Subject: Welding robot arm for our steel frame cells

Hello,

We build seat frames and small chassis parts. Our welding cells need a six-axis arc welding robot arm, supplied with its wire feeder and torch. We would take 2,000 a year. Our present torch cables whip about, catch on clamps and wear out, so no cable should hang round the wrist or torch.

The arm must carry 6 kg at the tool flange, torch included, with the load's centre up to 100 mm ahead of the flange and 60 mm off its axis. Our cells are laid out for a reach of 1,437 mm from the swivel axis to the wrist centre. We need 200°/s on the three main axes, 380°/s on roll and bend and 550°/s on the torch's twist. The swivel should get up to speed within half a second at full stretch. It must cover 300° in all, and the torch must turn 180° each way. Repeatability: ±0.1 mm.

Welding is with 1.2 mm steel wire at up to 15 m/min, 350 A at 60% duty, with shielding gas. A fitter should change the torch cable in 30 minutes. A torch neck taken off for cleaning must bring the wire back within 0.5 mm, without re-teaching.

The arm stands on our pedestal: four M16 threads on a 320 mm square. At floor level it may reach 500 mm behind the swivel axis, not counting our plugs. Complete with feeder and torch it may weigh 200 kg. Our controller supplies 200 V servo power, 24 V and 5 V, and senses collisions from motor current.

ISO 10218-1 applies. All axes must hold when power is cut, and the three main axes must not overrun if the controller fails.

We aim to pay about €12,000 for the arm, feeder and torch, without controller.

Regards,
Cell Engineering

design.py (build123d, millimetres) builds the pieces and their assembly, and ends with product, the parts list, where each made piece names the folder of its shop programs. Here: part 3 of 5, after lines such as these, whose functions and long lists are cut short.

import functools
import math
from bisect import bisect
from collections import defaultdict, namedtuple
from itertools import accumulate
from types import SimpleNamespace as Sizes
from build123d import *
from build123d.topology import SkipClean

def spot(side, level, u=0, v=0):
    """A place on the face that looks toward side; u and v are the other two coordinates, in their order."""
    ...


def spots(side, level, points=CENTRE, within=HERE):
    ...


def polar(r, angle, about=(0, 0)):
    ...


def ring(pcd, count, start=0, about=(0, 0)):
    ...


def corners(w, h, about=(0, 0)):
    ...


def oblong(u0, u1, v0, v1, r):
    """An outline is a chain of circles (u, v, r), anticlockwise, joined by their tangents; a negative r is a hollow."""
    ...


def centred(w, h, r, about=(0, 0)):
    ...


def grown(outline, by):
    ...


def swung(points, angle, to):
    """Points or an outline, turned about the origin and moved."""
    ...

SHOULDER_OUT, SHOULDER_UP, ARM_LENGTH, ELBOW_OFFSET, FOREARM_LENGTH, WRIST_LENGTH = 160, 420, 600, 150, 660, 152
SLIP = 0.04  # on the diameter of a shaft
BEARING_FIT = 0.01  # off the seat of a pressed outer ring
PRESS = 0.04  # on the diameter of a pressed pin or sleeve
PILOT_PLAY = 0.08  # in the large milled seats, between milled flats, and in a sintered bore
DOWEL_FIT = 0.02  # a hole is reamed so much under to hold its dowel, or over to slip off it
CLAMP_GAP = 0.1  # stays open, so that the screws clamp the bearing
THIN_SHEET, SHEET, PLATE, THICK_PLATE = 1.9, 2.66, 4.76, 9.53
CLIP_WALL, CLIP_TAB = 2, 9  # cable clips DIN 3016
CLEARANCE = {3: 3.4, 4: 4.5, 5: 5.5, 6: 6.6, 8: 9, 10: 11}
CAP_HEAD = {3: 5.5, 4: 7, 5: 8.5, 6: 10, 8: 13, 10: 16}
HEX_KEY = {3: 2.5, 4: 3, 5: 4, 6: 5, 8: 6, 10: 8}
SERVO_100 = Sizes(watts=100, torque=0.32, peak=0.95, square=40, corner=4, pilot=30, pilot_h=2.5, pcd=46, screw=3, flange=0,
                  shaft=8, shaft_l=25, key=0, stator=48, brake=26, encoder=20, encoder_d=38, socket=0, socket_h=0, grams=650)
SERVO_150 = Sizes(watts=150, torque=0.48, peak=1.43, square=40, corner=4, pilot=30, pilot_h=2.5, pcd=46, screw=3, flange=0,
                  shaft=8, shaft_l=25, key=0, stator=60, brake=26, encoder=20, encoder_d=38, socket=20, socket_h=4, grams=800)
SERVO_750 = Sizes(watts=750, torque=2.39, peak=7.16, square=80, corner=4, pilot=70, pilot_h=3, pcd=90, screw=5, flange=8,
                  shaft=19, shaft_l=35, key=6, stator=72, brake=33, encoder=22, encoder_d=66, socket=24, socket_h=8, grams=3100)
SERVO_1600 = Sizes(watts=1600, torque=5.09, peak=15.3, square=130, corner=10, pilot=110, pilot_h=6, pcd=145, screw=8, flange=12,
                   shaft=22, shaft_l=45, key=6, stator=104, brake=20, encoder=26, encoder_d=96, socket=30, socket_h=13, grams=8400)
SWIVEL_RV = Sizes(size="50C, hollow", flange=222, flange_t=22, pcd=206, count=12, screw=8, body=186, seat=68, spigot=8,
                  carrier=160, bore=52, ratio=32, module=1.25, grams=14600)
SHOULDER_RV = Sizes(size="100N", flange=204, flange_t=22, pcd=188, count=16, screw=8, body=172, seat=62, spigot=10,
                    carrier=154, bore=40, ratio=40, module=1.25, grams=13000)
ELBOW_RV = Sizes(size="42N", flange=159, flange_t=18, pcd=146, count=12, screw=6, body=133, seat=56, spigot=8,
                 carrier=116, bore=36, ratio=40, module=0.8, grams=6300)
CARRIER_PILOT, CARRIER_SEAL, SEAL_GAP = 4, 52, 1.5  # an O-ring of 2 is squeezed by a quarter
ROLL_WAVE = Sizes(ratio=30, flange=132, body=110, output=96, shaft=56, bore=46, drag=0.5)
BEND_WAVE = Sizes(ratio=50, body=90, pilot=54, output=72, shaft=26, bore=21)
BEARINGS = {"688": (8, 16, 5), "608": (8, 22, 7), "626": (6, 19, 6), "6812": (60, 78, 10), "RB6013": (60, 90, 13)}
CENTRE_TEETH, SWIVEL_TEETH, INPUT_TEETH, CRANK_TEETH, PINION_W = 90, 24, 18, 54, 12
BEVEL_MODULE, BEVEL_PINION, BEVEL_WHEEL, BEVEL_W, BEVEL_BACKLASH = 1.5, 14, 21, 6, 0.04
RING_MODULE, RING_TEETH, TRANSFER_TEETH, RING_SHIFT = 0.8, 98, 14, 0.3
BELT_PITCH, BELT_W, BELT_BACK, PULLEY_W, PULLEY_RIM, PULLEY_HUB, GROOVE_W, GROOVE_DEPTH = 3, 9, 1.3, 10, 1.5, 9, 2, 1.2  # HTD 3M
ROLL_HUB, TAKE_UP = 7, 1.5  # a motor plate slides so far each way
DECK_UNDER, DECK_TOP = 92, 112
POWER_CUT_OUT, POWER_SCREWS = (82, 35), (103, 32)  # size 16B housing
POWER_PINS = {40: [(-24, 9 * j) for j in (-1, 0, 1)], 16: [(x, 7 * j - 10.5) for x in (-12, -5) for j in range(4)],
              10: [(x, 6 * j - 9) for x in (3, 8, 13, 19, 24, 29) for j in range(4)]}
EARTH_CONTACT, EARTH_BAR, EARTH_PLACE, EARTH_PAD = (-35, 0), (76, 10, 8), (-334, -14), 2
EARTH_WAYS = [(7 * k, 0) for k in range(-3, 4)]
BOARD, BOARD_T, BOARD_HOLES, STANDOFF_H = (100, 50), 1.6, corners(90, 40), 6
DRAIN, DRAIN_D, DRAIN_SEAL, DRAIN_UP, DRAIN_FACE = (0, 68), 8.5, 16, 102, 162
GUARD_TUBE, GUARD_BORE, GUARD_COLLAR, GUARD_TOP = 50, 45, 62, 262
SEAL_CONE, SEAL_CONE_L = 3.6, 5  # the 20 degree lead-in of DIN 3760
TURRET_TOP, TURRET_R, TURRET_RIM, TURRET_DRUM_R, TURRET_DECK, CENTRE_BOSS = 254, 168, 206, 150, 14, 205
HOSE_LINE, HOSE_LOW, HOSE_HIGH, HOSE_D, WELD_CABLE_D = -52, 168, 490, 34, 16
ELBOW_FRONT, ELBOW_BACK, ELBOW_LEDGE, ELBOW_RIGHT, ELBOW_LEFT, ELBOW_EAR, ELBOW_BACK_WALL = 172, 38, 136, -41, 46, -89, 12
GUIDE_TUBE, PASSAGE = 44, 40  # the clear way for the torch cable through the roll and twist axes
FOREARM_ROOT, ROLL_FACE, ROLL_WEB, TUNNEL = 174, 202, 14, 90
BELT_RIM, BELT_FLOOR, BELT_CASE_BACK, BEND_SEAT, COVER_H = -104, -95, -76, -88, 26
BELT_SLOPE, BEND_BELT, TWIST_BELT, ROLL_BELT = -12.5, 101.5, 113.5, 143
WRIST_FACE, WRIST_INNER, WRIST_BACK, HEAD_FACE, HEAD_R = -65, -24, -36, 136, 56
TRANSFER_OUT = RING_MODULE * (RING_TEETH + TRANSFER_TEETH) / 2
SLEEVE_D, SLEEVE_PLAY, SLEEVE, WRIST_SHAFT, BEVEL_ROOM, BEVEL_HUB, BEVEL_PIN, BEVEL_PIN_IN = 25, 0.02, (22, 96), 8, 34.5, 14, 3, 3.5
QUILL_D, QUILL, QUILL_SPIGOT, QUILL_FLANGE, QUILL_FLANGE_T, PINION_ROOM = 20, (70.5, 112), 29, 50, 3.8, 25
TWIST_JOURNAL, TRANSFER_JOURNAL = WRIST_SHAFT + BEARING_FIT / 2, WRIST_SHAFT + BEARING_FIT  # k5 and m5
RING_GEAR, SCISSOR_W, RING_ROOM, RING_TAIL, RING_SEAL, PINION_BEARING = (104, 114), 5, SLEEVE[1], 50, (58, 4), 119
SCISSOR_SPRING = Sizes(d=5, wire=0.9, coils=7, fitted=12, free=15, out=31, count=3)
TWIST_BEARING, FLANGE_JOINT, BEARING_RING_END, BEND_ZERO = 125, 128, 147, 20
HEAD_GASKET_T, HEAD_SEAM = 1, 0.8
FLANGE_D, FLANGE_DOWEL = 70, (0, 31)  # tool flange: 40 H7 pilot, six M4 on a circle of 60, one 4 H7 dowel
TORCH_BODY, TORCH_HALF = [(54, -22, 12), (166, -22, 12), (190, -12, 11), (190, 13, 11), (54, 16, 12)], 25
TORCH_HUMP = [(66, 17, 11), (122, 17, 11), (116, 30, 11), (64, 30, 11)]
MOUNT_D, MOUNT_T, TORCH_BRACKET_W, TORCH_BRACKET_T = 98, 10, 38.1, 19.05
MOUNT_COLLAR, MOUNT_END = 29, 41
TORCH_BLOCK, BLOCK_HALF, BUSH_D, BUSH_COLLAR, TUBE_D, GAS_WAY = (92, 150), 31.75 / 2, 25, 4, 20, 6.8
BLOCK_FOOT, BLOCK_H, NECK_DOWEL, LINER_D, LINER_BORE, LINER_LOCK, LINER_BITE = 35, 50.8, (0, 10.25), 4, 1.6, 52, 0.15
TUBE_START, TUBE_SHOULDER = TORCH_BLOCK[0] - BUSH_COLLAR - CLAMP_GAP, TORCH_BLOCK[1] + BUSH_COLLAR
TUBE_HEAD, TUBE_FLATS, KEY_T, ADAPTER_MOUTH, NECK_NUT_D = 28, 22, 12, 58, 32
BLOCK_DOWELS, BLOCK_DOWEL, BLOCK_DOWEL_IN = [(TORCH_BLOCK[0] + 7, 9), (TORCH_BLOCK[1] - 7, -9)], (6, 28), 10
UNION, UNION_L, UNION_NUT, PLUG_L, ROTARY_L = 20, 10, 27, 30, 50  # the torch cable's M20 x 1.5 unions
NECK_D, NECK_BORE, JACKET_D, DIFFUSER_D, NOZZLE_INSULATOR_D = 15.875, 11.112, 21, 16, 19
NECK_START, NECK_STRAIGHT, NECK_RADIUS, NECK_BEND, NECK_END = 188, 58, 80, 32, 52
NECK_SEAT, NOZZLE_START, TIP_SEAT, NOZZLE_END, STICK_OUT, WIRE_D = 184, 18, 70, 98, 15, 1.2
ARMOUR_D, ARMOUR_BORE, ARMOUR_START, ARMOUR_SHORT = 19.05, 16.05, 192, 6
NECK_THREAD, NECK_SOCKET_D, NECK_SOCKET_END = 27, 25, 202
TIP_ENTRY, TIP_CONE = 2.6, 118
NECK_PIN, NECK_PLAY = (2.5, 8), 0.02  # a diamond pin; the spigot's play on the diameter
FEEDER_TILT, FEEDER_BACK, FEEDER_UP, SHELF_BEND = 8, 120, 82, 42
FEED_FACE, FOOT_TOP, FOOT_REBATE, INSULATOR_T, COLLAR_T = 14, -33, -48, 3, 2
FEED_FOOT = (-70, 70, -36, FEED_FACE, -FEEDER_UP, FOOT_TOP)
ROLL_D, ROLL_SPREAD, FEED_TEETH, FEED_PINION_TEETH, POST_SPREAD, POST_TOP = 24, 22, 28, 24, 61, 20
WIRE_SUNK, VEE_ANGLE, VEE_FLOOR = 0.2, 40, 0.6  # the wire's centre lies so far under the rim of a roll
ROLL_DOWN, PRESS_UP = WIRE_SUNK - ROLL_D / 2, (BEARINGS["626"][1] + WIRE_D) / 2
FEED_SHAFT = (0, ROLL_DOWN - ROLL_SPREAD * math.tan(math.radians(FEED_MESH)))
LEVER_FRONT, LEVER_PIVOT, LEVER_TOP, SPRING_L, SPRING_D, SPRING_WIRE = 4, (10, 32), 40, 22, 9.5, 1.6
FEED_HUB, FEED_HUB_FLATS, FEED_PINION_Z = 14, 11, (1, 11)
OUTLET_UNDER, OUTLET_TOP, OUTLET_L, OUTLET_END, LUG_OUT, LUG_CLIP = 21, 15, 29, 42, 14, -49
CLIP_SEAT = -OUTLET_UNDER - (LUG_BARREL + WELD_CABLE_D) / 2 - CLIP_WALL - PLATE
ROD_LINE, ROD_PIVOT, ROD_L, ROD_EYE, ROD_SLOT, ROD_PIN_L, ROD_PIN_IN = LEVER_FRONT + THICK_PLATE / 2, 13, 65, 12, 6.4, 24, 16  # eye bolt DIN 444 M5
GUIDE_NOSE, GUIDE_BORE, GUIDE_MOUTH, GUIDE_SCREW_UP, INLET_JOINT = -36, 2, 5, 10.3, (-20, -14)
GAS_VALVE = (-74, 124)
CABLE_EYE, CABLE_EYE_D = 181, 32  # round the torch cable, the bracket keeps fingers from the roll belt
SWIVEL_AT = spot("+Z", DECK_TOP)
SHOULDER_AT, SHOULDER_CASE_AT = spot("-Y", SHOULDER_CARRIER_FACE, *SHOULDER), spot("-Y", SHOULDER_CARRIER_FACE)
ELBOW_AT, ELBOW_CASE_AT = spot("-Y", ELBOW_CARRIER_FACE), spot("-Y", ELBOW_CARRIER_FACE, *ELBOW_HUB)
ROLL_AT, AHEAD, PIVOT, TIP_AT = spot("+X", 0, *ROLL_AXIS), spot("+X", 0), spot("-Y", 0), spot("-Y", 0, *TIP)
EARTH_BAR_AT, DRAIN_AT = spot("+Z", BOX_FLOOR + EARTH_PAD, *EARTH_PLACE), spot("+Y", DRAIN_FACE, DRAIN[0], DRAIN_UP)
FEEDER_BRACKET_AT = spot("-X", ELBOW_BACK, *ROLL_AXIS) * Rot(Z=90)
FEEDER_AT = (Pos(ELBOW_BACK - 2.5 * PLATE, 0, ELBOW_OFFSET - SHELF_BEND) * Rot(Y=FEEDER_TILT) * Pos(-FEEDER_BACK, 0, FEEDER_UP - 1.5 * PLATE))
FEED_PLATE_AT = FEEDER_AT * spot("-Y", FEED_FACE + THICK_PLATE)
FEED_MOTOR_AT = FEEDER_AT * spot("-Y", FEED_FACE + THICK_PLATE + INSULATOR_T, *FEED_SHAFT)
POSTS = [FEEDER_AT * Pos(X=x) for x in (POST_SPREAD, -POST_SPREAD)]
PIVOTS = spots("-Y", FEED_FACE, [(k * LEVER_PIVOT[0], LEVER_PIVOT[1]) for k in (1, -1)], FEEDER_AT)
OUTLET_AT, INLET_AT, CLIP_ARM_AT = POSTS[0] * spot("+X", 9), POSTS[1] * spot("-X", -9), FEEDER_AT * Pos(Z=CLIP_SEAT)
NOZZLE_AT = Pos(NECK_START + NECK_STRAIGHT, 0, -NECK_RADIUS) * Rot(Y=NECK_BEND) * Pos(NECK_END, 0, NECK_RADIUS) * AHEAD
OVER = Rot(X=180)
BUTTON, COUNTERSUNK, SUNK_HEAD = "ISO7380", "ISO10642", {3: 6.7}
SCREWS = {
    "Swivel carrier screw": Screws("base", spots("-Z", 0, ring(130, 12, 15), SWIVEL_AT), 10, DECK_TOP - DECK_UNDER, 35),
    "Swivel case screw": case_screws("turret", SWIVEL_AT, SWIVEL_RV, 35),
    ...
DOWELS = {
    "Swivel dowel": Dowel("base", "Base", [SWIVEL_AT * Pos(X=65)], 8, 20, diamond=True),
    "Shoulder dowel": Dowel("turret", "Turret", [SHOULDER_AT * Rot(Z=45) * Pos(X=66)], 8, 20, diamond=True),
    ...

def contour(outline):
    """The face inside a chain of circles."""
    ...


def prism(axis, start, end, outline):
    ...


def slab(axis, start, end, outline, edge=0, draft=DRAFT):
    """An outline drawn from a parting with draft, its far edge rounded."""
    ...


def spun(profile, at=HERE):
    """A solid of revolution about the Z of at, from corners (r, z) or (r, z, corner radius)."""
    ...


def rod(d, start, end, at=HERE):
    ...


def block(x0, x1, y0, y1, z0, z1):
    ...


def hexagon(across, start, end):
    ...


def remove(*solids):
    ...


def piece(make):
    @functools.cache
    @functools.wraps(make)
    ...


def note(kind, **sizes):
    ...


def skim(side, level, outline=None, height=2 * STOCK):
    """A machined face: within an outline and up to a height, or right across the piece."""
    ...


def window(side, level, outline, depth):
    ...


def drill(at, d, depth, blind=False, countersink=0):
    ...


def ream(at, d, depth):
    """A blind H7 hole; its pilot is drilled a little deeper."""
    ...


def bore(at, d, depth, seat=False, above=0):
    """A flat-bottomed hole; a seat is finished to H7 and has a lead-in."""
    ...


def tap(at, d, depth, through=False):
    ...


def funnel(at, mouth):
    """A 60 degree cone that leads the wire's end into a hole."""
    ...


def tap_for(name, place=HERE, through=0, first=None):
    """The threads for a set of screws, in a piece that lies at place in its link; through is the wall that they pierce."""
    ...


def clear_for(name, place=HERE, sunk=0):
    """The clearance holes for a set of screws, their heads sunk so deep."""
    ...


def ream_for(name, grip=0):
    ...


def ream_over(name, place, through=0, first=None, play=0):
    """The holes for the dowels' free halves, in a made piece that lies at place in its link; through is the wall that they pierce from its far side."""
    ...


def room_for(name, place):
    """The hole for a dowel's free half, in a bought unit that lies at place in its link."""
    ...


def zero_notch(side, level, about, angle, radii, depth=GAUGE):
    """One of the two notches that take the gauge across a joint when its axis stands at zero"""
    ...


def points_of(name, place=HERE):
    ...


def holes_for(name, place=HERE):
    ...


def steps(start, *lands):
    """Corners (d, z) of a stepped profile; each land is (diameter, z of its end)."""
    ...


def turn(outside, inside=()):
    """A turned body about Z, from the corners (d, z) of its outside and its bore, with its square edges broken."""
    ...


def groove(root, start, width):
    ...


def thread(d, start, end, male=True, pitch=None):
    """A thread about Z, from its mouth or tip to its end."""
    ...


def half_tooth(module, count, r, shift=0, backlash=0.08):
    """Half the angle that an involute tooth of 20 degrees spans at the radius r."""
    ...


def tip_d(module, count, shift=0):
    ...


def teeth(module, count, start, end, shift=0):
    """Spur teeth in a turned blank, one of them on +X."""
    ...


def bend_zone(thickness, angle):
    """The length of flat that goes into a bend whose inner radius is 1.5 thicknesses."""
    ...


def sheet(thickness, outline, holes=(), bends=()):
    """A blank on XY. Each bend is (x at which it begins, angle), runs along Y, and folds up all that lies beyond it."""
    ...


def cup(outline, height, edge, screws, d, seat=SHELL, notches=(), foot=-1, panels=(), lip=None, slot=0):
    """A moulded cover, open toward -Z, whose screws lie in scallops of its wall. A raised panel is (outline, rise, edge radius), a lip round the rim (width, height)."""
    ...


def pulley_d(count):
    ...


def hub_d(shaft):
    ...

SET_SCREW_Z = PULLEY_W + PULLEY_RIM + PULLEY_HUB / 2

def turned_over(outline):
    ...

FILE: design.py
def bevel_cone(count, mate):
    """Pitch cone angle, and the share of the cone's length that lies inside the teeth."""
    return math.atan2(count, mate), 1 - 2 * BEVEL_W / (BEVEL_MODULE * math.hypot(count, mate))


def bevel_face(count, mate):
    """How far a gear's small face lies from the apex."""
    cone, small = bevel_cone(count, mate)
    return BEVEL_MODULE * (mate / 2 - math.sin(cone)) * small


def cross_hole(d, back):
    """For the spring pin that holds a bevel gear without play; back is the end of the gear's hub."""
    drill([spot("+X", d / 2, 0, back - BEVEL_PIN_IN)], BEVEL_PIN, d)


def bevel_gear(count, mate, back):
    """A straight bevel gear with its apex at the origin; sintered, as the shop cuts no bevel teeth"""
    (cone, small), m = bevel_cone(count, mate), BEVEL_MODULE
    virtual = count / math.cos(cone)

    def on_back_cone(height, side=0):
        """A point so many modules above the pitch circle, on the middle or a flank of a gap."""
        half_gap = 180 / virtual - half_tooth(m, virtual, m * (virtual / 2 + height), backlash=BEVEL_BACKLASH / 2)
        return Vector(*polar(m * (count / 2 + height * math.cos(cone)), side * half_gap / math.cos(cone)), m * (mate / 2 - height * math.sin(cone)))

    def gap_section(z):
        base = max(-1, virtual / 2 * (math.cos(math.radians(20)) - 1))
        left, right = ([p * (z / p.Z) for h in (-1.25, base, base / 2, 0, 0.6, 1.25) for p in [on_back_cone(h, side)]] for side in (-1, 1))
        flanks = [e for p in (left, right) for e in (Edge.make_line(*p[:2]), Edge.make_three_point_arc(*p[1:4]), Edge.make_three_point_arc(*p[3:]))]
        return Wire([*flanks, Edge.make_line(left[0], right[0]), Edge.make_line(left[-1], right[-1])])

    tip, hub, land = on_back_cone(1), BEVEL_HUB / 2, WRIST_SHAFT / 2 + 1.2
    floor = on_back_cone(-1.25).Z + 1
    gap = Solid.make_loft([gap_section(tip.Z * small - 1), gap_section(floor)], ruled=True)
    with BuildPart() as gear:
        add(spun([(0, tip.Z * small), (tip.X * small, tip.Z * small), (tip.X - 0.1, tip.Z - 0.1 * tip.Z / tip.X), (tip.X + 0.15, floor + 1.5), (hub, floor + 1.5),
                  (hub, back - 0.5), (land + 0.5, back - 0.5), (land, back), (0, back)]))
        remove(*(Rot(Z=360 * (k + 0.5) / count) * gap for k in range(count)))
        note("sinter", blank=gear.part, d=2 * tip.X + 0.3, bore=WRIST_SHAFT + 0.02, rim=floor + 1.5)
        remove(rod(WRIST_SHAFT + 0.02, 0, back))
        cross_hole(BEVEL_HUB, back)
    return gear.part


@piece
def make_bevel_pinion():
    return bevel_gear(BEVEL_PINION, BEVEL_WHEEL, QUILL[0] - TRANSFER_OUT)


@piece
def make_bevel_wheel():
    return bevel_gear(BEVEL_WHEEL, BEVEL_PINION, SLEEVE[0])


@piece
def make_twist_shaft():
    """Its coned end leads it through the lip seal."""
    d, end = TWIST_JOURNAL, TWIST_BELT + PULLEY_W
    with BuildPart() as shaft:
        turn([*steps(round(TRANSFER_OUT + bevel_face(BEVEL_PINION, BEVEL_WHEEL)), (d, end)), (WRIST_SHAFT - 1.5, end + 2)])
        cross_hole(d, QUILL[0])
        drill([spot("+X", d / 2, 0, TWIST_BELT + PULLEY_W / 2)], BEVEL_PIN, d)
    return shaft.part


@piece
def make_transfer_shaft():
    """Its pinion lies between two bearings, so that the teeth bear over their whole width."""
    journal, collar, start, end = TRANSFER_JOURNAL, 9.6, RING_GEAR[0] - SCISSOR_W - 0.5, RING_GEAR[1]
    with BuildPart() as shaft:
        turn(steps(round(bevel_face(BEVEL_WHEEL, BEVEL_PINION)), (journal, SLEEVE[1]), (collar, start), (tip_d(RING_MODULE, TRANSFER_TEETH, RING_SHIFT), end),
                   (collar, PINION_BEARING), (journal, PINION_BEARING + BEARINGS["688"][2])))
        cross_hole(journal, SLEEVE[0])
        teeth(RING_MODULE, TRANSFER_TEETH, start, end, RING_SHIFT)
    return shaft.part


FLANGE_AT = spot("+X", -WRIST_LENGTH)


def spring_pockets(side, ahead):
    """Each is as long as a free spring; the two gears' pockets stand apart by the preload, so that each gear bears one end."""
    s = SCISSOR_SPRING
    for k in range(s.count):
        window(side, RING_GEAR[0], swung(centred(s.d + 3.2, s.free, 1.6, (s.out, ahead * (s.free - s.fitted) / 2)), 360 * k / s.count, (0, 0)), s.d / 2 + 0.1)


@piece
def make_ring_gear():
    track = RING_ROOM - RING_SEAL[1]
    with BuildPart() as gear:
        turn([(RING_TAIL - SEAL_CONE, track - SEAL_CONE_L), *steps(track, (RING_TAIL, RING_GEAR[0]), (tip_d(RING_MODULE, RING_TEETH, -RING_SHIFT), RING_GEAR[1]),
                                                                  (FLANGE_D, TWIST_BEARING), (BEARINGS["RB6013"][0], FLANGE_JOINT))],
             [(PASSAGE + 5, track - SEAL_CONE_L), (PASSAGE + 1.6, track - 3), *steps(track, (PASSAGE, FLANGE_JOINT))])
        groove(RING_TAIL - 3, RING_GEAR[0] - SCISSOR_W - 2.15, 2.15)  # circlip DIN 471, 50 x 2
        groove(BEARINGS["RB6013"][0] - 2, RING_GEAR[1], TWIST_BEARING - 4 - RING_GEAR[1])  # lightens the wrist
        spring_pockets("-Z", 1)
        tap_for("Ring gear screw", FLANGE_AT)
        teeth(RING_MODULE, RING_TEETH, *RING_GEAR, -RING_SHIFT)
    return gear.part


@piece
def make_scissor_gear():
    """Sprung against the ring gear with 4 N m, it bears on the other flanks of the pinion and takes the backlash out of the mesh."""
    start, end = RING_GEAR[0] - SCISSOR_W, RING_GEAR[0]
    with BuildPart() as gear:
        turn(steps(start, (tip_d(RING_MODULE, RING_TEETH, -RING_SHIFT), end)), steps(start, (RING_TAIL + SLIP, end)))
        spring_pockets("+Z", -1)
        teeth(RING_MODULE, RING_TEETH, start, end, -RING_SHIFT)
    return gear.part


def coil_spring(d, wire, length):
    with BuildPart() as spring:
        with BuildSketch():
            Circle(d / 2)
            Circle(d / 2 - wire, mode=Mode.SUBTRACT)
        extrude(amount=length)
    return spring.part


@piece
def make_scissor_spring():
    """Gives 42 N as fitted."""
    return coil_spring(SCISSOR_SPRING.d, SCISSOR_SPRING.wire, SCISSOR_SPRING.fitted)


@piece
def make_tool_flange():
    (inner, _, width), start = BEARINGS["RB6013"], FLANGE_JOINT + CLAMP_GAP
    with BuildPart() as flange:
        turn(steps(start, (inner, TWIST_BEARING + width), (FLANGE_D, WRIST_LENGTH)), steps(start, (PASSAGE, WRIST_LENGTH)))
        clear_for("Ring gear screw", FLANGE_AT, sunk=11)
        tap_for("Mount screw", FLANGE_AT)
        ream(spots("+Z", WRIST_LENGTH, [FLANGE_DOWEL]), 4, 6)
    return flange.part


@piece
def make_bearing_ring():
    (_, outer, width), start = BEARINGS["RB6013"], HEAD_FACE + HEAD_SEAM
    with BuildPart() as clamp:
        turn(steps(start, (2 * HEAD_R, BEARING_RING_END)),
             steps(start, (outer + SLIP, TWIST_BEARING + width), (79, BEARING_RING_END - 7), (82, BEARING_RING_END)))  # lip seal 70 x 82 x 7
        clear_for("Bearing ring screw", AHEAD, sunk=3)
        zero_notch("+Z", BEARING_RING_END, (0, 0), 0, (MOUNT_D / 2 - 1, HEAD_R), 3)
    return clamp.part


@piece
def make_head_gasket():
    """Squeezed until the bearing ring bears on the crossed roller bearing."""
    with BuildPart() as gasket:
        sheet(HEAD_GASKET_T, [(0, 0, HEAD_R)], [[(0, 0, BEARINGS["RB6013"][1] / 2)], *holes_for("Bearing ring screw", AHEAD)])
    return gasket.part


# ---------------------------------------------------------------- Torch
@piece
def make_torch_mount():
    with BuildPart() as mount:
        turn([*steps(-4, (PASSAGE - SLIP, 0), (MOUNT_D, MOUNT_T)), (50, MOUNT_T), (46, MOUNT_COLLAR), *steps(MOUNT_COLLAR, (43, MOUNT_END))],
             [(38, -4), *steps(2, (35, MOUNT_END))])
        drill([AHEAD.inverse() * p * OVER for p in SCREWS["Mount screw"].at], CLEARANCE[4], MOUNT_T)
        drill(spots("-Z", 0, [FLANGE_DOWEL]), 4.1, MOUNT_T)
        clear_for("Torch bracket screw", AHEAD)
        ream_over("Bracket dowel", AHEAD, through=MOUNT_T, play=DOWEL_FIT)
        zero_notch("-Z", 0, (0, 0), 0, (MOUNT_D / 2 - 1, MOUNT_D / 2 + 3), MOUNT_T)
    return mount.part


def sawn(axis, *box):
    add(block(*box))
    note("sawn", axis=axis, box=box)


@piece
def make_torch_bracket():
    """A solid bar, stiff enough to hold the wire's tip to about a tenth under the torch's weight."""
    with BuildPart() as bracket:
        sawn("X", MOUNT_T, TORCH_BLOCK[1], -TORCH_BRACKET_W / 2, TORCH_BRACKET_W / 2, -BLOCK_FOOT - TORCH_BRACKET_T, -BLOCK_FOOT)
        tap_for("Torch bracket screw")
        ream_for("Bracket dowel", DOWEL_FIT)
        ream(spots("-Z", -BLOCK_FOOT - TORCH_BRACKET_T, BLOCK_DOWELS), BLOCK_DOWEL[0] - DOWEL_FIT, TORCH_BRACKET_T + 0.5)
        clear_for("Torch block screw", sunk=TORCH_BRACKET_T - SCREWS["Torch block screw"].grip)
        for side, level in (("+Y", TORCH_BRACKET_W / 2), ("-Y", -TORCH_BRACKET_W / 2)):
            window(side, level, centred(46, 9, 4, (121, -BLOCK_FOOT - TORCH_BRACKET_T / 2)), 3)
    return bracket.part


@piece
def make_torch_block():
    with BuildPart() as holder:
        sawn("X", *TORCH_BLOCK, -BLOCK_HALF, BLOCK_HALF, -BLOCK_FOOT, BLOCK_H - BLOCK_FOOT)
        bore(spots("+X", TORCH_BLOCK[1]), BUSH_D, TORCH_BLOCK[1] - TORCH_BLOCK[0], seat=True)
        ream_for("Key dowel")
        ream(spots("-Z", -BLOCK_FOOT, BLOCK_DOWELS), BLOCK_DOWEL[0] + DOWEL_FIT, BLOCK_DOWEL_IN)
        for screws in ("Torch block screw", "Right shell screw", "Left shell screw"):
            tap_for(screws)
    return holder.part


@piece
def make_insulating_bush():
    with BuildPart() as bush:
        turn(steps(-BUSH_COLLAR, (31, 0), (BUSH_D + 2 * PRESS, 28)), steps(-BUSH_COLLAR, (TUBE_D, 28)))
    return bush.part

@piece
def make_key_plate():
    """Clocks the live inner tube by its flats to the block's dowel, and insulates the one from the other."""
    front, pin = TUBE_SHOULDER + KEY_T, DOWELS["Key dowel"]
    with BuildPart() as plate:
        sawn("X", TUBE_SHOULDER, front, -19, 19, -28, 19)
        window("+X", front, centred(TUBE_HEAD + 0.5, TUBE_FLATS, 4), KEY_T)
        ream([p * Pos(Z=front - TORCH_BLOCK[1]) for p in pin.at], pin.d, KEY_T + 1)
    return plate.part


@piece
def make_inner_tube():
    with BuildPart() as tube:
        turn(steps(TUBE_START, (TUBE_D + PRESS, TUBE_SHOULDER), (TUBE_HEAD, NECK_SEAT - 16), (NECK_THREAD, NECK_SEAT)),
             steps(TUBE_START, (14, TUBE_START + 17), (12.6, TUBE_START + 22), (8, NECK_SEAT - 18), (12, NECK_SEAT)))
        groove(NECK_THREAD - 2.4, NECK_SEAT - 16, 4)
        thread(NECK_THREAD, NECK_SEAT, NECK_SEAT - 12)
        thread(14, TUBE_START, TUBE_START + 17, male=False)
        for side, k in (("+Y", 1), ("-Y", -1)):
            skim(side, k * (TUBE_FLATS - PILOT_PLAY) / 2, oblong(-18, 18, TUBE_SHOULDER - 2, TUBE_SHOULDER + KEY_T, 6.4), 3.5)
        ream(spots("+Z", NECK_SEAT, [NECK_DOWEL]), NECK_PIN[0], NECK_PIN[1] / 2)
    return tube.part


@piece
def make_power_adapter():
    """Takes the torch cable's union. Its shoulder seats on the inner tube, so that the current passes from metal to metal."""
    flange, end = ADAPTER_MOUTH + UNION_L + 3, TUBE_START + 14
    with BuildPart() as adapter:
        turn(steps(ADAPTER_MOUTH, (UNION, flange), (28, TUBE_START), (14, end)), steps(ADAPTER_MOUTH, (GAS_WAY, end)))
        groove(UNION - 2.4, flange - 3, 3)
        thread(UNION, ADAPTER_MOUTH, flange - 3)
        groove(11.6, TUBE_START, 3)
        thread(14, end, TUBE_START + 3)
        for side, level in (("+Y", 12), ("-Y", -12)):
            skim(side, level)
    return adapter.part


SPIGOT_SEAL = Sizes(root=9.6, cord=1.5, start=NECK_SEAT - 10, width=2)


@piece
def make_neck_spigot():
    """The copper neck and its armour are brazed into its stepped socket."""
    with BuildPart() as spigot:
        turn(steps(NECK_SEAT - 16, (12 - NECK_PLAY, NECK_SEAT), (NECK_SOCKET_D, NECK_SOCKET_END)),
             steps(NECK_SEAT - 16, (GAS_WAY, NECK_START), (round(NECK_D + 0.1, 1), ARMOUR_START), (ARMOUR_D + 0.1, NECK_SOCKET_END)))
        groove(SPIGOT_SEAL.root, SPIGOT_SEAL.start, SPIGOT_SEAL.width)
        ream(spots("-Z", NECK_SEAT, [NECK_DOWEL]), NECK_PIN[0], NECK_PIN[1] / 2 + 0.5)  # clocks the bent neck to the inner tube
    return spigot.part


NECK_NUT = (NECK_SEAT - 11, NECK_SOCKET_END + 3)


@piece
def make_neck_nut():
    start, end = NECK_NUT
    with BuildPart() as nut:
        turn(steps(start, (NECK_NUT_D, end)), steps(start, (NECK_THREAD, NECK_SEAT + 0.5), (NECK_THREAD - 1.4, NECK_SOCKET_END), (ARMOUR_D + 0.55, end)))
        thread(NECK_THREAD, start, NECK_SEAT + 0.5, male=False)
        for side, level in (("+Y", 15), ("-Y", -15)):
            skim(side, level)
    return nut.part


@piece
def make_nut_cap():
    """Pushed over the live nut once it is tight."""
    start, end = NECK_NUT[0], NECK_NUT[1] + 7
    with BuildPart() as cap:
        turn([*steps(start, (NECK_NUT_D + 4, end - 4)), (28, end)], steps(start, (NECK_NUT_D - 2 * PRESS, NECK_NUT[1]), (JACKET_D + 0.5, end)))
    return cap.part


def along_neck(d, bore_d, start, end):
    """A tube that follows the neck, from start on the torch's axis to end on the nozzle's."""
    knee, centre = NECK_START + NECK_STRAIGHT, (NECK_START + NECK_STRAIGHT, -NECK_RADIUS)
    with BuildPart() as tube:
        with BuildLine(Plane.XZ):
            Line((start, 0), (knee, 0))
            arc = CenterArc(centre, NECK_RADIUS, 90, -NECK_BEND)
            PolarLine(arc @ 1, NECK_END + end, -NECK_BEND)
        with BuildSketch(Plane.YZ.offset(start)):
            Circle(d / 2)
            if bore_d:
                Circle(bore_d / 2, mode=Mode.SUBTRACT)
        sweep()
    return tube.part


@piece
def make_neck():
    tube = along_neck(NECK_D, NECK_BORE, NECK_START, 0)
    with BuildPart() as neck:
        add(tube)
        tap([NOZZLE_AT], 12, 14, through=True)
    return neck.part


@piece
def make_neck_armour():
    """Chrome-molybdenum tube that bears 180 N m with the copper: 770 N at the nozzle, where the swivel's peak torque gives 480 N."""
    return along_neck(ARMOUR_D, ARMOUR_BORE, ARMOUR_START, -ARMOUR_SHORT)


@piece
def make_diffuser():
    """Holds the contact tip and the liner, and lets the gas out into the nozzle."""
    with BuildPart() as diffuser:
        turn(steps(-12, (12, 0), (DIFFUSER_D, NOZZLE_START), (14, NOZZLE_START + 15), (11, TIP_SEAT)),
             steps(-12, (7, TIP_SEAT - 24), (5, TIP_SEAT - 10), (6, TIP_SEAT)))
        groove(10.6, -2, 2)
        thread(12, -12, -2)
        for side, level in (("+Y", 7), ("-Y", -7)):
            skim(side, level, oblong(-12, 12, 5, 15, 4), 2)
        groove(11.6, NOZZLE_START, 3)
        thread(14, NOZZLE_START + 15, NOZZLE_START + 3)
        thread(6, TIP_SEAT, TIP_SEAT - 10, male=False)
        drill(spots("+X", 5.5, [(0, NOZZLE_START + 19), (0, NOZZLE_START + 24)]), 2.5, 11)
        tap([spot("+X", 5.5, 0, LINER_LOCK)], 3, 3.6, through=True)
    return diffuser.part


@piece
def make_contact_tip():
    """The cone at the end of its entry leads the wire into the close bore."""
    close, throat = WIRE_D + 0.1, NOZZLE_END - 11
    entry = throat - (TIP_ENTRY - close) / 2 / math.tan(math.radians(TIP_CONE / 2))
    with BuildPart() as tip:
        turn([*steps(TIP_SEAT - 8, (6, TIP_SEAT), (9, NOZZLE_END - 9)), (5, NOZZLE_END - 1)],
             [*steps(TIP_SEAT - 8, (TIP_ENTRY, entry)), *steps(throat, (close, NOZZLE_END - 1))])
        groove(4.5, TIP_SEAT - 2, 2)
        thread(6, TIP_SEAT - 8, TIP_SEAT - 2)
    return tip.part


@piece
def make_neck_collar():
    """A dead sleeve on the nozzle's insulator, with a hole for a pin spanner."""
    with BuildPart() as collar:
        turn(steps(0, (22, NOZZLE_START)), steps(0, (NOZZLE_INSULATOR_D - PRESS, NOZZLE_START)))
        drill([spot("+X", 11, 0, NOZZLE_START / 2)], 6, 3)
    return collar.part


@piece
def make_nozzle():
    start = NOZZLE_START + 2
    with BuildPart() as nozzle:
        turn([*steps(start, (24, start + 30)), (22, start + 32), (22, NOZZLE_END - 16), (19, NOZZLE_END)],
             [*steps(start, (20, start + 16), (18.6, start + 52)), (16, start + 56), (16, NOZZLE_END)])
        thread(20, start, start + 16, male=False)
        groove(23, start + 22, 0.8)
    return nozzle.part


def torch_shell(outline, hump, screws, down):
    ends = [rod(d, x - 14, x + 14, spot("+X", 0)) for d, x in ((36, 40), (NECK_NUT_D + 5, NECK_SOCKET_END - 2))]
    gap = slab("Z", -1, BLOCK_HALF + 0.3, oblong(TORCH_BLOCK[0] - 1, TORCH_BLOCK[1] + 1, 38 * down - 12, 38 * down + 12, 1))
    with BuildPart() as shell:
        cup(outline, TORCH_HALF, 8, screws, 4, BLOCK_HALF + 3, [*ends, gap], foot=BLOCK_HALF, panels=[(hump, 3, 8)])
    return shell.part


@piece
def make_right_torch_shell():
    return torch_shell(TORCH_BODY, TORCH_HUMP, points_of("Right shell screw", PIVOT), -1)


@piece
def make_left_torch_shell():
    return torch_shell(turned_over(TORCH_BODY), turned_over(TORCH_HUMP), points_of("Left shell screw", spot("+Y", 0)), 1)


# ---------------------------------------------------------------- Wire feeder
@piece
def make_feeder_bracket():
    shelf = SHELF_BEND + bend_zone(PLATE, 90 + FEEDER_TILT)
    end, valve = shelf + FEEDER_BACK + 70, (ELBOW_OFFSET - GAS_VALVE[1], -GAS_VALVE[0])
    outline = [(end - 8, -18, 8), (end - 8, 32, 8), (shelf + 40, 52, -12), (shelf + 4, 47, 10), (SHELF_BEND - 2, 60, -3), (*valve, 12), (-26, 48, 10),
               (-44, 22, 14), (-44, -22, 14), (-26, -48, 10), (shelf + 4, -48, 10), (shelf + 50, -46, -20)]
    foot = [[(shelf + FEEDER_BACK - x, -y, CLEARANCE[6] / 2)] for x, y in points_of("Feeder foot screw", FEEDER_AT)]
    with BuildPart() as bracket:
        sheet(PLATE, outline, [[(ELBOW_OFFSET - CABLE_EYE, 0, CABLE_EYE_D / 2)], *foot, *holes_for("Feeder bracket screw", FEEDER_BRACKET_AT)],
              [(SHELF_BEND, 90 + FEEDER_TILT)])
        tap(spots("-Z", 0, [valve]), 10, PLATE, through=True)
    return bracket.part


@piece
def make_feeder_foot():
    """Insulates the live feeder from the arm."""
    with BuildPart() as foot:
        sawn("X", *FEED_FOOT)
        skim("+Z", FOOT_REBATE, oblong(-80, 80, -12, 24, 10), FOOT_TOP - FOOT_REBATE)
        skim("+Z", CLIP_SEAT, oblong(33, 85, -50, 2, 10), FOOT_TOP - CLIP_SEAT)
        for x in (-33, 33):
            window("-Y", FEED_FOOT[2], centred(56, 7, 3.2, (x, 8 - FEEDER_UP)), 3)
        tap_for("Clip arm screw", FEEDER_AT)
        tap_for("Feeder foot screw", FEEDER_AT)
        tap_for("Feed plate screw", FEEDER_AT)
    return foot.part


@piece
def make_clip_arm():
    """Holds the welding cable in line with its lug, behind the barrel"""
    (rear, front), (clip,) = points_of("Clip arm screw", CLIP_ARM_AT), points_of("Feeder weld clip screw", CLIP_ARM_AT)
    ring = (clip[0] + WELD_CABLE_D / 2 + CLIP_TAB, LUG_CLIP)
    with BuildPart() as arm:
        sheet(PLATE, [(*corner, 7) for corner in (rear, clip, ring, front)], holes_for("Clip arm screw", CLIP_ARM_AT))
        tap_for("Feeder weld clip screw", CLIP_ARM_AT, through=PLATE)
    return arm.part


@piece
def make_feed_plate():
    holes = [h for screws in ("Feed plate screw", "Post screw", "Outlet screw") for h in holes_for(screws, FEED_PLATE_AT)]
    holes += [[(*p, 3.5)] for p in points_of("Feed motor screw", FEED_PLATE_AT)]
    with BuildPart() as plate:
        sheet(THICK_PLATE, [(62, -66, 8), (88, -16, 8), (88, 12, 8), (62, 38, 8), (-62, 38, 8), (-62, -66, 8)], [[(*FEED_SHAFT, 8)]])
        for (x, y, r), in holes:
            drill(spots("+Z", THICK_PLATE, [(x, y)]), 2 * r, THICK_PLATE)
        tap_for("Feed roll screw", FEED_PLATE_AT, through=THICK_PLATE)
        tap([FEED_PLATE_AT.inverse() * p for p in PIVOTS], 5, THICK_PLATE, through=True)
        tap_for("Centre guide screw", FEED_PLATE_AT, through=THICK_PLATE)
        for pin in (DOWELS["Post dowel"], DOWELS["Guide dowel"]):
            ream([FEED_PLATE_AT.inverse() * p for p in pin.at], pin.d, THICK_PLATE + 0.5)
        ream(spots("+Z", THICK_PLATE, [(x, ROD_PIVOT) for x in (POST_SPREAD, -POST_SPREAD)]), 5, THICK_PLATE + 0.5)
    return plate.part


@piece
def make_motor_insulator():
    """With the screws' bushes and the laminate pinion, it keeps the welding voltage off the feed motor."""
    with BuildPart() as insulator:
        sawn("X", -52, 28, -24, 34, 0, INSULATOR_T)
        drill(spots("+Z", INSULATOR_T, points_of("Feed motor screw", FEED_MOTOR_AT)), CLEARANCE[4], INSULATOR_T)
        drill(spots("+Z", INSULATOR_T), 9, INSULATOR_T)
    return insulator.part


@piece
def make_guide_post():
    """The tension rod swings in its slot, on a pin that also dowels the post to the plate."""
    with BuildPart() as post:
        sawn("X", -9, 9, FEED_FACE - 25.4, FEED_FACE, POST_TOP - 50.8, POST_TOP)
        drill(spots("+X", 9), 10, 18)
        tap_for("Post screw", POSTS[0], first=2)
        ream_over("Post dowel", POSTS[0], first=1)
        ream(spots("+Y", FEED_FACE, [(0, ROD_PIVOT)]), 5, ROD_PIN_IN)
        window("+Z", POST_TOP, [(x, ROD_LINE, ROD_SLOT / 2) for x in (-13, 13)], POST_TOP - ROD_PIVOT + ROD_EYE / 2 + 0.5)
        tap(spots("-Y", FEED_FACE - 25.4), 4, 8, through=True)
    return post.part


@piece
def make_centre_guide():
    """Carries the wire from the first pair of rolls to the second, over the head of a motor screw."""
    bar = SCREWS["Centre guide screw"].grip
    with BuildPart() as guide:
        sawn("X", -9, 9, FEED_FACE - bar, FEED_FACE, -5, bar - 5)
        skim("+Y", FEED_FACE - 8, oblong(-16, 16, -12, 6.5, 5), 8)
        drill(spots("-X", -9), GUIDE_BORE, 18)
        funnel(spot("-X", -9), GUIDE_MOUTH + 1)
        clear_for("Centre guide screw", FEEDER_AT)
        ream_over("Guide dowel", FEEDER_AT, play=1.5 * DOWEL_FIT)
    return guide.part


@piece
def make_pressure_lever():
    """The tension rod swings out of its fork over the round nose, and keeps its setting; the lever then lifts clear."""
    nose = (POST_SPREAD + 5, LEVER_TOP - 7, 7)
    with BuildPart() as lever:
        sheet(THICK_PLATE, [(ROLL_SPREAD, PRESS_UP, 6), (41, 16, -10), nose, (*LEVER_PIVOT, LEVER_TOP - LEVER_PIVOT[1])])
        drill(spots("+Z", THICK_PLATE, [LEVER_PIVOT]), 6.1, THICK_PLATE)
        tap(spots("+Z", THICK_PLATE, [(ROLL_SPREAD, PRESS_UP)]), 6, THICK_PLATE, through=True)
        window("+Y", LEVER_TOP, [(POST_SPREAD + x, THICK_PLATE / 2, ROD_SLOT / 2) for x in (-0.5, 16)], 2 * nose[2] + 0.5)
    return lever.part


@piece
def make_feed_roll():
    """Z counts from the feed plate. The V-groove guides the wire, and trebles the grip."""
    half, rim = math.radians(VEE_ANGLE / 2), ROLL_D / 2 + 0.2
    apex = ROLL_D / 2 - WIRE_SUNK - WIRE_D / 2 / math.sin(half)
    flank = [(rim, (rim - apex) * math.tan(half)), (apex + VEE_FLOOR / 2 / math.tan(half), VEE_FLOOR / 2)]
    with BuildPart() as roll:
        turn(steps(2, (tip_d(1, FEED_TEETH), 8), (ROLL_D, 17)), steps(2, (15, 11), (BEARINGS["626"][1] - BEARING_FIT, 17)))
        remove(spun([*((r, FEED_FACE - w) for r, w in flank), *((r, FEED_FACE + w) for r, w in flank[::-1])]))
        note("vee", flank=flank, middle=FEED_FACE)
        teeth(1, FEED_TEETH, 2, 8)
    return roll.part


@piece
def make_roll_spacer():
    with BuildPart() as spacer:
        turn(steps(0, (9.5, 11)), steps(0, (6.1, 11)))
    return spacer.part


@piece
def make_feed_pinion():
    start, end = FEED_PINION_Z
    with BuildPart() as pinion:
        turn(steps(start, (tip_d(1, FEED_PINION_TEETH), end)))
        window("+Z", end, centred(FEED_HUB_FLATS - PRESS, FEED_HUB - PRESS, 2.8), end - start)
        teeth(1, FEED_PINION_TEETH, start, end)
    return pinion.part


@piece
def make_pinion_hub():
    start, end = FEED_PINION_Z
    with BuildPart() as hub:
        turn(steps(start, (FEED_HUB, end), (hub_d(8), end + 8)), steps(start, (8.02, end + 8)))
        for angle in (0, 180):
            skim("-Z", end, swung(oblong(FEED_HUB_FLATS / 2, 14, -12, 12, 4), angle, (0, 0)), end - start)
        tap([spot("+X", hub_d(8) / 2, 0, end + 4)], 4, 6, through=True)
    return hub.part


@piece
def make_wire_inlet():
    """Its spigot takes the coupling of the conduit from the wire drum."""
    start, seat = INLET_JOINT
    with BuildPart() as inlet:
        turn(steps(start, (9.9, 0), (16, 24), (28, 46), (14, 56)), steps(start, (8, seat), (6, 56)))
        funnel(spot("+Z", 56), 9)
    return inlet.part


@piece
def make_inlet_tip():
    """A wear part. Its funnel is wider than the inlet's bore, so the wire meets no ledge."""
    shoulder, end = INLET_JOINT
    with BuildPart() as tip:
        turn([(4, GUIDE_NOSE), *steps(GUIDE_NOSE + 10, (9.9, shoulder), (8 + PRESS, end))], steps(GUIDE_NOSE, (GUIDE_BORE, end)))
        funnel(spot("+Z", end), 7.2)
    return tip.part


OUTLET_GAS, LINER_SEAT, LINER_COLLAR = spot("-X", -FEED_FACE, 0, 22), -24, 12


@piece
def make_wire_outlet():
    """Here current and gas join the wire, and go on in the torch cable. The close wire hole keeps the gas from blowing back."""
    with BuildPart() as outlet:
        turn([(GUIDE_MOUTH + 1.5, GUIDE_NOSE), *steps(GUIDE_NOSE + 10, (9.9, 0), (50, OUTLET_L), (UNION, OUTLET_END))],
             steps(GUIDE_NOSE, (WIRE_D + 0.2, LINER_SEAT), (GAS_WAY, OUTLET_END - 2), (LINER_COLLAR, OUTLET_END)))
        funnel(spot("-Z", GUIDE_NOSE), GUIDE_MOUTH)
        groove(UNION - 2.4, OUTLET_L, 3)
        thread(UNION, OUTLET_END, OUTLET_L + 3)
        for side, level in (("-Y", -OUTLET_UNDER), ("+Y", OUTLET_TOP), ("-X", -FEED_FACE), ("+X", FEED_FACE)):
            skim(side, level)
        tap_for("Weld terminal screw", OUTLET_AT)
        tap_for("Outlet screw", OUTLET_AT)
        tap([OUTLET_GAS], 5, 7)
        drill([OUTLET_GAS], 3, FEED_FACE)
    return outlet.part


@piece
def make_tension_spring():
    """Gives 50 N as fitted, which its lever makes 210 N on the wire."""
    return coil_spring(SPRING_D, SPRING_WIRE, SPRING_L)


# ---------------------------------------------------------------- Bought parts
@piece
def make_screw(head, d, length):
    neck = 0
    with BuildPart() as screw:
        if head == BUTTON:
            top, key = 0.55 * d, HEX_KEY[d] * 0.8
            crown = [(0.95 * d, 0), (0.95 * d, 0.1 * d), (0.75 * d, 0.35 * d), (0.42 * d, top)]
        elif head == COUNTERSUNK:
            top, key, crown, neck = 0, HEX_KEY[d] * 0.8, [(SUNK_HEAD[d] / 2, 0)], (d - SUNK_HEAD[d]) / 2
        elif head == "ISO4026":
            top, key, crown = 0, d / 2, []
        else:
            top, key = d, HEX_KEY[d]
            crown = [(CAP_HEAD[d] / 2, 0), (CAP_HEAD[d] / 2, 0.9 * d), (CAP_HEAD[d] * 0.45, top)]
        add(spun([(0, -length), (d / 2 - 0.4, -length), (d / 2, 0.4 - length), (d / 2, neck), *crown, (0, top)]))
        remove(hexagon(key, top - 0.4 * d, top))
    return screw.part


@piece
def make_ring(bore_d, outer, width):
    """A washer, pin, seal, spring or bearing ring."""
    with BuildPart() as part:
        with BuildSketch():
            Circle(outer / 2)
            if bore_d:
                Circle(bore_d / 2, mode=Mode.SUBTRACT)
        extrude(amount=width)
    return part.part


@piece
def make_diamond_pin(d, length):
    """Its shank is a press fit. Its head slips and is relieved along X, so that it clocks a reducer and leaves the centring to the pilot."""
    with BuildPart() as pin:
        add(rod(d + DOWEL_FIT, 0, length / 2))
        with BuildSketch(Plane.XY.offset(length / 2)):
            Circle((d - DOWEL_FIT) / 2)
            Polygon((0.35 * d, 0), (0, 0.7 * d), (-0.35 * d, 0), (0, -0.7 * d), align=None, mode=Mode.INTERSECT)
        extrude(amount=length / 2)
    return pin.part


@piece
def make_nut():
    with BuildPart() as nut:
        add(hexagon(8, 0, 4.7))
        remove(rod(5, 0, 4.7))
    return nut.part


def bearing_rings(number):
    d, outer, width = BEARINGS[number]
    race = d + (outer - d) * (0.32 if d < 20 else 0.48)
    return make_ring(d, race, width), make_ring(race + 0.1, outer, width)


@piece
def make_lip_seal(shaft, outer, width):
    """The lip is drawn free, so it grips the shaft."""
    k = min(1, (outer - shaft) / 8)
    r, rim, lip, wall = shaft / 2, outer / 2, shaft / 2 - 0.6 * k, 1.2 * k
    with BuildPart() as seal:
        add(spun([(r + k, 0), (rim, 0), (rim, width), (rim - wall, width), (rim - wall, wall), (r + 2 * k, wall), (r + 1.6 * k, width - 1),
                  (lip, width - 1), (lip, width - 2)]))
    return seal.part


@piece
def make_o_ring(bore_d, cord=2):
    with BuildPart() as seal:
        Torus((bore_d + cord) / 2, cord / 2)
    return seal.part


@piece
def make_circlip(groove_d, width):
    lugs = [polar(groove_d / 2 + 4, angle) for angle in (-12, 12)]
    with BuildPart() as clip:
        add([rod(groove_d + 8, 0, width, Pos(X=-1)), *(rod(6, 0, width, Pos(*p)) for p in lugs)])
        remove(rod(groove_d, 0, width), block(0, groove_d, -3, 3, 0, width), *(rod(2.5, 0, width, Pos(*p)) for p in lugs))
    return clip.part


def servo_sockets(servo):
    """The mouths of the power and the encoder socket: sealed and sideways on the motors that stand outside, rearward on the two under the lid."""
    back = servo.stator + servo.brake
    if servo.socket:
        return (spot("+X", servo.square / 2 + servo.socket_h, 0, servo.socket / 2 - servo.stator),
                spot("+X", servo.encoder_d / 2 + servo.socket_h, 0, -back - 9))
    return spots("-Z", -back - servo.encoder, [(1, 3), (-10, 4)])


def servo_section(servo, corner, start, end):
    a, b = servo.square / 2, servo.square / 2 - corner
    return Solid.extrude(Face(Wire.make_polygon([(*p, start) for k in range(4) for p in swung([(a, -b), (a, b)], 90 * k, (0, 0))])), (0, 0, end - start))


@piece
def make_servo_stator(watts):
    servo = SERVOS[watts]
    half = servo.socket / 2
    with BuildPart() as stator:
        add(servo_section(servo, servo.corner, -(servo.flange or 8), 0))
        add(servo_section(servo, servo.square * 0.29 if servo.flange else 6, -servo.stator, -1))
        add(rod(servo.pilot, 0, servo.pilot_h))
        if servo.socket:
            add(servo_sockets(servo)[0] * block(-half, half, -half, half, -servo.socket_h - 2, 0))
        if servo.flange:
            remove(*(Rot(Z=a) * block(servo.square / 2 - 2, servo.square, y - 2, y + 2, 6 - servo.stator, -servo.flange - 6)
                     for a in (90, 180, 270) for y in (-servo.square / 9, 0, servo.square / 9)))
            drill(spots("+Z", 0, ring(servo.pcd, 4, 45)), CLEARANCE[servo.screw], servo.flange)
        else:
            tap(spots("+Z", 0, ring(servo.pcd, 4, 45)), servo.screw, 7)
        remove(rod(servo.shaft + 0.1, -servo.stator, servo.pilot_h), rod(servo.square / 2 + 1, 6 - servo.stator, -12))
    return stator.part


@piece
def make_servo_brake(watts):
    servo = SERVOS[watts]
    back = -servo.stator - servo.brake
    with BuildPart() as brake:
        add(servo_section(servo, servo.square * 0.29 + 1 if servo.flange else 7, back, -servo.stator))
        remove(rod(servo.shaft + 0.1, back, 0), rod(servo.square * 0.7 + 1, back + 7.8, back + 11.2))
    return brake.part


@piece
def make_servo_encoder(watts):
    servo = SERVOS[watts]
    start = -servo.stator - servo.brake
    with BuildPart() as encoder:
        add(spun([(0, start), (servo.encoder_d / 2, start), (servo.encoder_d / 2, start - servo.encoder, servo.encoder / 5), (0, start - servo.encoder)]))
        if servo.socket:
            add(servo_sockets(servo)[1] * block(-8, 8, -8, 8, -servo.socket_h - 4, 0))
        remove(rod(servo.encoder_d * 0.6, start - 9, start))
    return encoder.part


def key_box(servo):
    return servo.shaft / 2 - 3.5, servo.shaft / 2 + 2.5, -servo.key / 2, servo.key / 2, servo.pilot_h + 9, servo.shaft_l - 5


@piece
def make_servo_rotor(watts):
    """Shaft, magnets, brake disc and code disc."""
    servo = SERVOS[watts]
    back = -servo.stator - servo.brake
    with BuildPart() as rotor:
        add([rod(servo.shaft, back - 6, servo.shaft_l), rod(servo.square / 2, 6.1 - servo.stator, -12.1), rod(servo.square * 0.7, back + 8, back + 11),
             rod(servo.encoder_d * 0.5, back - 7, back - 5)])
        if servo.key:
            remove(block(*key_box(servo)))
            tap(spots("+Z", servo.shaft_l), 5, 14)
        else:
            remove(block(servo.shaft / 2 - 0.5, 9, -9, 9, 5, servo.shaft_l))
    return rotor.part


@piece
def make_key(watts):
    with BuildPart() as key:
        add(block(*key_box(SERVOS[watts])))
    return key.part


SERVOS = {servo.watts: servo for servo in (SERVO_100, SERVO_150, SERVO_750, SERVO_1600)}
REDUCERS = {"Swivel": (SWIVEL_RV, SWIVEL_AT), "Shoulder": (SHOULDER_RV, SHOULDER_AT), "Elbow": (ELBOW_RV, ELBOW_AT)}
MAIN_BEARING_W, CRANK_D, CENTRE_GEAR_Z = 9, 16, 78


def main_bearing_levels(rv):
    return 16, rv.seat - 20


def crank_out(rv):
    return rv.module * (INPUT_TEETH + CRANK_TEETH) / 2


@piece
def make_reducer_case(axis):
    """The pin ring, with the seats of the two main bearings and the lip seal."""
    rv, _ = REDUCERS[axis]
    low, high = main_bearing_levels(rv)
    with BuildPart() as case:
        turn(steps(CARRIER_PILOT + 3, (rv.body - 1, rv.seat - rv.flange_t), (rv.flange, rv.seat), (rv.body - SLIP, rv.seat + rv.spigot)),
             steps(CARRIER_PILOT + 3, (rv.carrier + 10, 14), (rv.carrier + 2, rv.seat - 7), (rv.carrier + 8, rv.seat + rv.spigot)))
        remove(*(rod(rv.carrier + 8, z, z + MAIN_BEARING_W) for z in (low, high)))
        add([rod(5, low + MAIN_BEARING_W + 1, high - 1, Pos(*p)) for p in ring(rv.carrier + 2, rv.ratio)])
        remove(rod(rv.body + 1, rv.seat + 3, rv.seat + 5.7) - rod(rv.body - 3.2, 0, 99))
        drill(spots("+Z", rv.seat, ring(rv.pcd, rv.count, 180 / rv.count)), CLEARANCE[rv.screw], rv.flange_t)
    return case.part


@piece
def make_reducer_carrier(axis):
    rv, at = REDUCERS[axis]
    low, high = main_bearing_levels(rv)
    middle, top = (low + MAIN_BEARING_W + high) / 2, rv.seat - 7
    with BuildPart() as carrier:
        turn(steps(0, (rv.carrier, low - 0.05), (rv.carrier - 6, low + MAIN_BEARING_W + 1), (rv.carrier - 4, middle - 0.5), (rv.carrier - 9, middle + 0.5),
                   (rv.carrier - 4, high - 1), (rv.carrier - 6, high + MAIN_BEARING_W + 0.05), (rv.carrier, top)), steps(0, (rv.bore, top)))
        tap_for(f"{axis} carrier screw", at)
        room_for(f"{axis} dowel", at)
        if axis == "Swivel":
            remove(rod(GUARD_COLLAR + 0.1, 0, 3), rod(66.1, top - 15, top), rod(DRAIN_D, 0, top, Pos(*DRAIN)))
        else:
            remove(*(rod(d, start, end, Pos(*p)) for p in ring(2 * crank_out(rv), 2) for d, start, end in ((CRANK_D + 0.1, 20, top), (CRANK_D + 4, 24, 40))))
    return carrier.part


@piece
def make_crankshaft(axis):
    """Two eccentrics, half a turn apart, and the spur gear of the first stage."""
    rv, _ = REDUCERS[axis]
    with BuildPart() as crank:
        turn(steps(20.1, (CRANK_D, rv.seat - 6), (tip_d(rv.module, CRANK_TEETH), rv.seat + 4)))
        add([rod(CRANK_D + 2, 24.1, 32, Pos(X=0.8)), rod(CRANK_D + 2, 32, 39.9, Pos(X=-0.8))])
        teeth(rv.module, CRANK_TEETH, rv.seat - 6, rv.seat + 4)
    return crank.part


@piece
def make_centre_gear():
    rv, boss = SWIVEL_RV, CENTRE_BOSS - DECK_TOP
    with BuildPart() as gear:
        turn(steps(rv.seat - 21.9, (66, CENTRE_GEAR_Z), (tip_d(rv.module, CENTRE_TEETH), CENTRE_GEAR_Z + 10), (66, boss), (60, boss + 10)),
             steps(rv.seat - 21.9, (rv.bore, boss + 10)))
        teeth(rv.module, CENTRE_TEETH, CENTRE_GEAR_Z, CENTRE_GEAR_Z + 10)
    return gear.part


@piece
def make_roll_case():
    w = ROLL_WAVE
    with BuildPart() as case:
        turn(steps(158, (w.body, ELBOW_FRONT), (w.flange, ELBOW_FRONT + 10), (w.body, 197)),
             steps(158, (w.shaft + 0.1, 164), (w.output + 0.1, 186), (w.output + 6, 192), (w.output + 0.1, 197)))
        clear_for("Roll case screw", ROLL_AT)
    return case.part


@piece
def make_roll_output():
    """The flexspline on the inner ring of the crossed roller bearing."""
    w = ROLL_WAVE
    with BuildPart() as output:
        turn(steps(165, (w.output, 186.05), (w.output + 5.9, 191.95), (w.output, ROLL_FACE)), steps(165, (66, 185), (w.bore, ROLL_FACE - 3), (56.1, ROLL_FACE)))
        tap_for("Roll output screw", AHEAD)
        room_for("Roll dowel", AHEAD)
    return output.part


@piece
def make_roll_wave_generator():
    w, start = ROLL_WAVE, ROLL_BELT - ROLL_HUB
    with BuildPart() as generator:
        turn(steps(start, (w.shaft, 164.1), (62, 170), (65.6, 184.9)), steps(start, (w.bore, 184.9)))
        remove(block(w.shaft / 2 - 0.5, 40, -9, 9, start, start + 8))
    return generator.part


@piece
def make_bend_case():
    w = BEND_WAVE
    with BuildPart() as case:
        turn(steps(66, (w.body, -BEND_SEAT), (w.pilot, 2 - BEND_SEAT)),
             steps(66, (w.output + 0.1, 69), (w.output + 4, 73), (w.output + 0.1, 83), (w.shaft + 0.1, 2 - BEND_SEAT)))
        tap_for("Bend case screw", TIP_AT)
    return case.part


@piece
def make_bend_output():
    w = BEND_WAVE
    with BuildPart() as output:
        turn(steps(-WRIST_FACE, (w.output, 69.05), (w.output + 3.9, 72.95), (w.output, 82)),
             steps(-WRIST_FACE, (QUILL_FLANGE, 69), (w.bore, 72), (50, 82)))
        tap_for("Bend output screw", PIVOT)
        room_for("Bend dowel", PIVOT)
    return output.part


@piece
def make_bend_wave_generator():
    w, end = BEND_WAVE, BEND_BELT + PULLEY_W
    with BuildPart() as generator:
        turn(steps(72.1, (49.6, 80), (30, 82.9), (w.shaft, end)), steps(72.1, (w.bore, end)))
        remove(block(w.shaft / 2 - 0.5, 20, -9, 9, end - SET_SCREW_Z - 4, end - SET_SCREW_Z + 4))
    return generator.part


@piece
def make_belt(pulleys, small, large):
    """Its back; the teeth lie in the pulleys' grooves"""
    inside = [(*centre, pulley_d(count) / 2) for centre, count in zip((small, large), pulleys)]
    with BuildPart() as belt:
        extrude(contour(grown(inside, BELT_BACK)) - contour(inside), BELT_W, dir=(0, 0, 1))
    return belt.part


@piece
def make_clip(d):
    out, up = d / 2 + CLIP_TAB, d / 2 + CLIP_WALL
    with BuildPart() as clip:
        add([rod(2 * up, -6, 6, spot("-Y", 0, out, up)), block(-6, out, -6, 6, 0, CLIP_WALL)])
        remove(rod(d, -7, 7, spot("-Y", 0, out, up)), rod(CLEARANCE[5], 0, CLIP_WALL))
    return clip.part


@piece
def make_grommet(d, hole, wall):
    with BuildPart() as grommet:
        turn(steps(-2, (hole + 3, 0), (hole, wall), (hole + 1, wall + 1.5)), steps(-2, (d, wall + 1.5)))
    return grommet.part


GLAND_KNEE = Pos(Z=11) * Rot(Z=-20) * Rot(Y=45)


@piece
def make_hose_gland():
    with BuildPart() as gland:
        add([rod(25, -8, 0), rod(31, 0, 10), GLAND_KNEE * Solid.make_sphere(16) & rod(40, 1, 30), rod(HOSE_D + 5, 6, 22, GLAND_KNEE)])
        remove(rod(21, -8, 16), rod(23, -4, 10, GLAND_KNEE), rod(HOSE_D, 10, 22, GLAND_KNEE))
        thread(25, -8, 0)
    return gland.part


@piece
def make_grease_nipple():
    with BuildPart() as nipple:
        turn([*steps(-5.5, (6, 3)), (4, 6), (6.5, 8), (4, 10.5)], steps(-5.5, (2, 10.5)))
        add(hexagon(7, 0, 3) - rod(2, 0, 3))
        thread(6, -5.5, 0)
    return nipple.part


@piece
def make_power_socket():
    w, h = POWER_CUT_OUT
    with BuildPart() as socket:
        add([prism("Z", 0, 4, centred(POWER_SCREWS[0] + 10, h + 8, 4)), prism("Z", 4, 28, centred(w + 11, h + 8, 5)), prism("Z", -14, 0, centred(w - 2, h - 2, 3))])
        remove(prism("Z", 14, 28, centred(w + 4, h + 1, 3)), *(rod(4 if amps > 16 else 2, 6, 14, Pos(x, -y)) for amps, pins in POWER_PINS.items() for x, y in pins))
        drill(spots("+Z", 4, corners(*POWER_SCREWS)), CLEARANCE[4], 4)
    return socket.part

@piece
def make_earth_bar():
    length, width, height = EARTH_BAR
    with BuildPart() as bar:
        add(prism("Z", 0, height, centred(length, width, 1)))
        drill(spots("+Z", height, points_of("Earth screw", EARTH_BAR_AT)), CLEARANCE[5], height)
        drill(spots("+Z", height, EARTH_WAYS), 2.5, 6)
    return bar.part


@piece
def make_round_socket(d, across, length, mouth):
    """A socket or hose coupling that screws into its plate."""
    with BuildPart() as socket:
        turn(steps(-d / 2 - 4, (d, 0), (across - 1, length)))
        add(hexagon(across, 0, 5))
        remove(rod(mouth, -20 if d < 20 else 8, length))
        thread(d, -d / 2 - 4, 0)
    return socket.part


@piece
def make_standoff():
    with BuildPart() as standoff:
        add([hexagon(5.5, -STANDOFF_H, 0), rod(3, -STANDOFF_H - 6, -STANDOFF_H)])
        tap(spots("+Z", 0), 3, 4.5, through=True)
        thread(3, -STANDOFF_H - 6, -STANDOFF_H)
    return standoff.part


FEED_PLUG = spot("+X", -2, 50, -28)


@piece
def make_feed_motor():
    """A worm gearbox, with the motor and its encoder standing on it."""
    with BuildPart() as motor:
        add(prism("Z", -54, 0, oblong(-52, 27, -24, 33, 8)))
        add(spun([(0, 30), (27, 30), (27, 100), (28, 100), (28, 124, 6), (0, 124)], spot("+Y", 0, -36, -29)))
        add(FEED_PLUG * block(-12, 12, -12, 12, -14, 0))
        remove(rod(8.1, -40, 0), rod(36, -32, -18))
        tap_for("Feed motor screw", FEED_MOTOR_AT)
    return motor.part


@piece
def make_feed_shaft():
    end = INSULATOR_T + THICK_PLATE + 19
    with BuildPart() as shaft:
        turn(steps(-39, (8, -31.9), (35, -18.1), (8, end)))
        remove(block(3.5, 9, -9, 9, end - 10, end))
    return shaft.part


@piece
def make_pivot_screw():
    with BuildPart() as screw:
        turn(steps(-8, (5, 0), (5.98, FEED_FACE - LEVER_FRONT), (10, FEED_FACE - LEVER_FRONT + 4.5)))
        remove(hexagon(3, 12, 15))
        thread(5, -8, 0)
    return screw.part
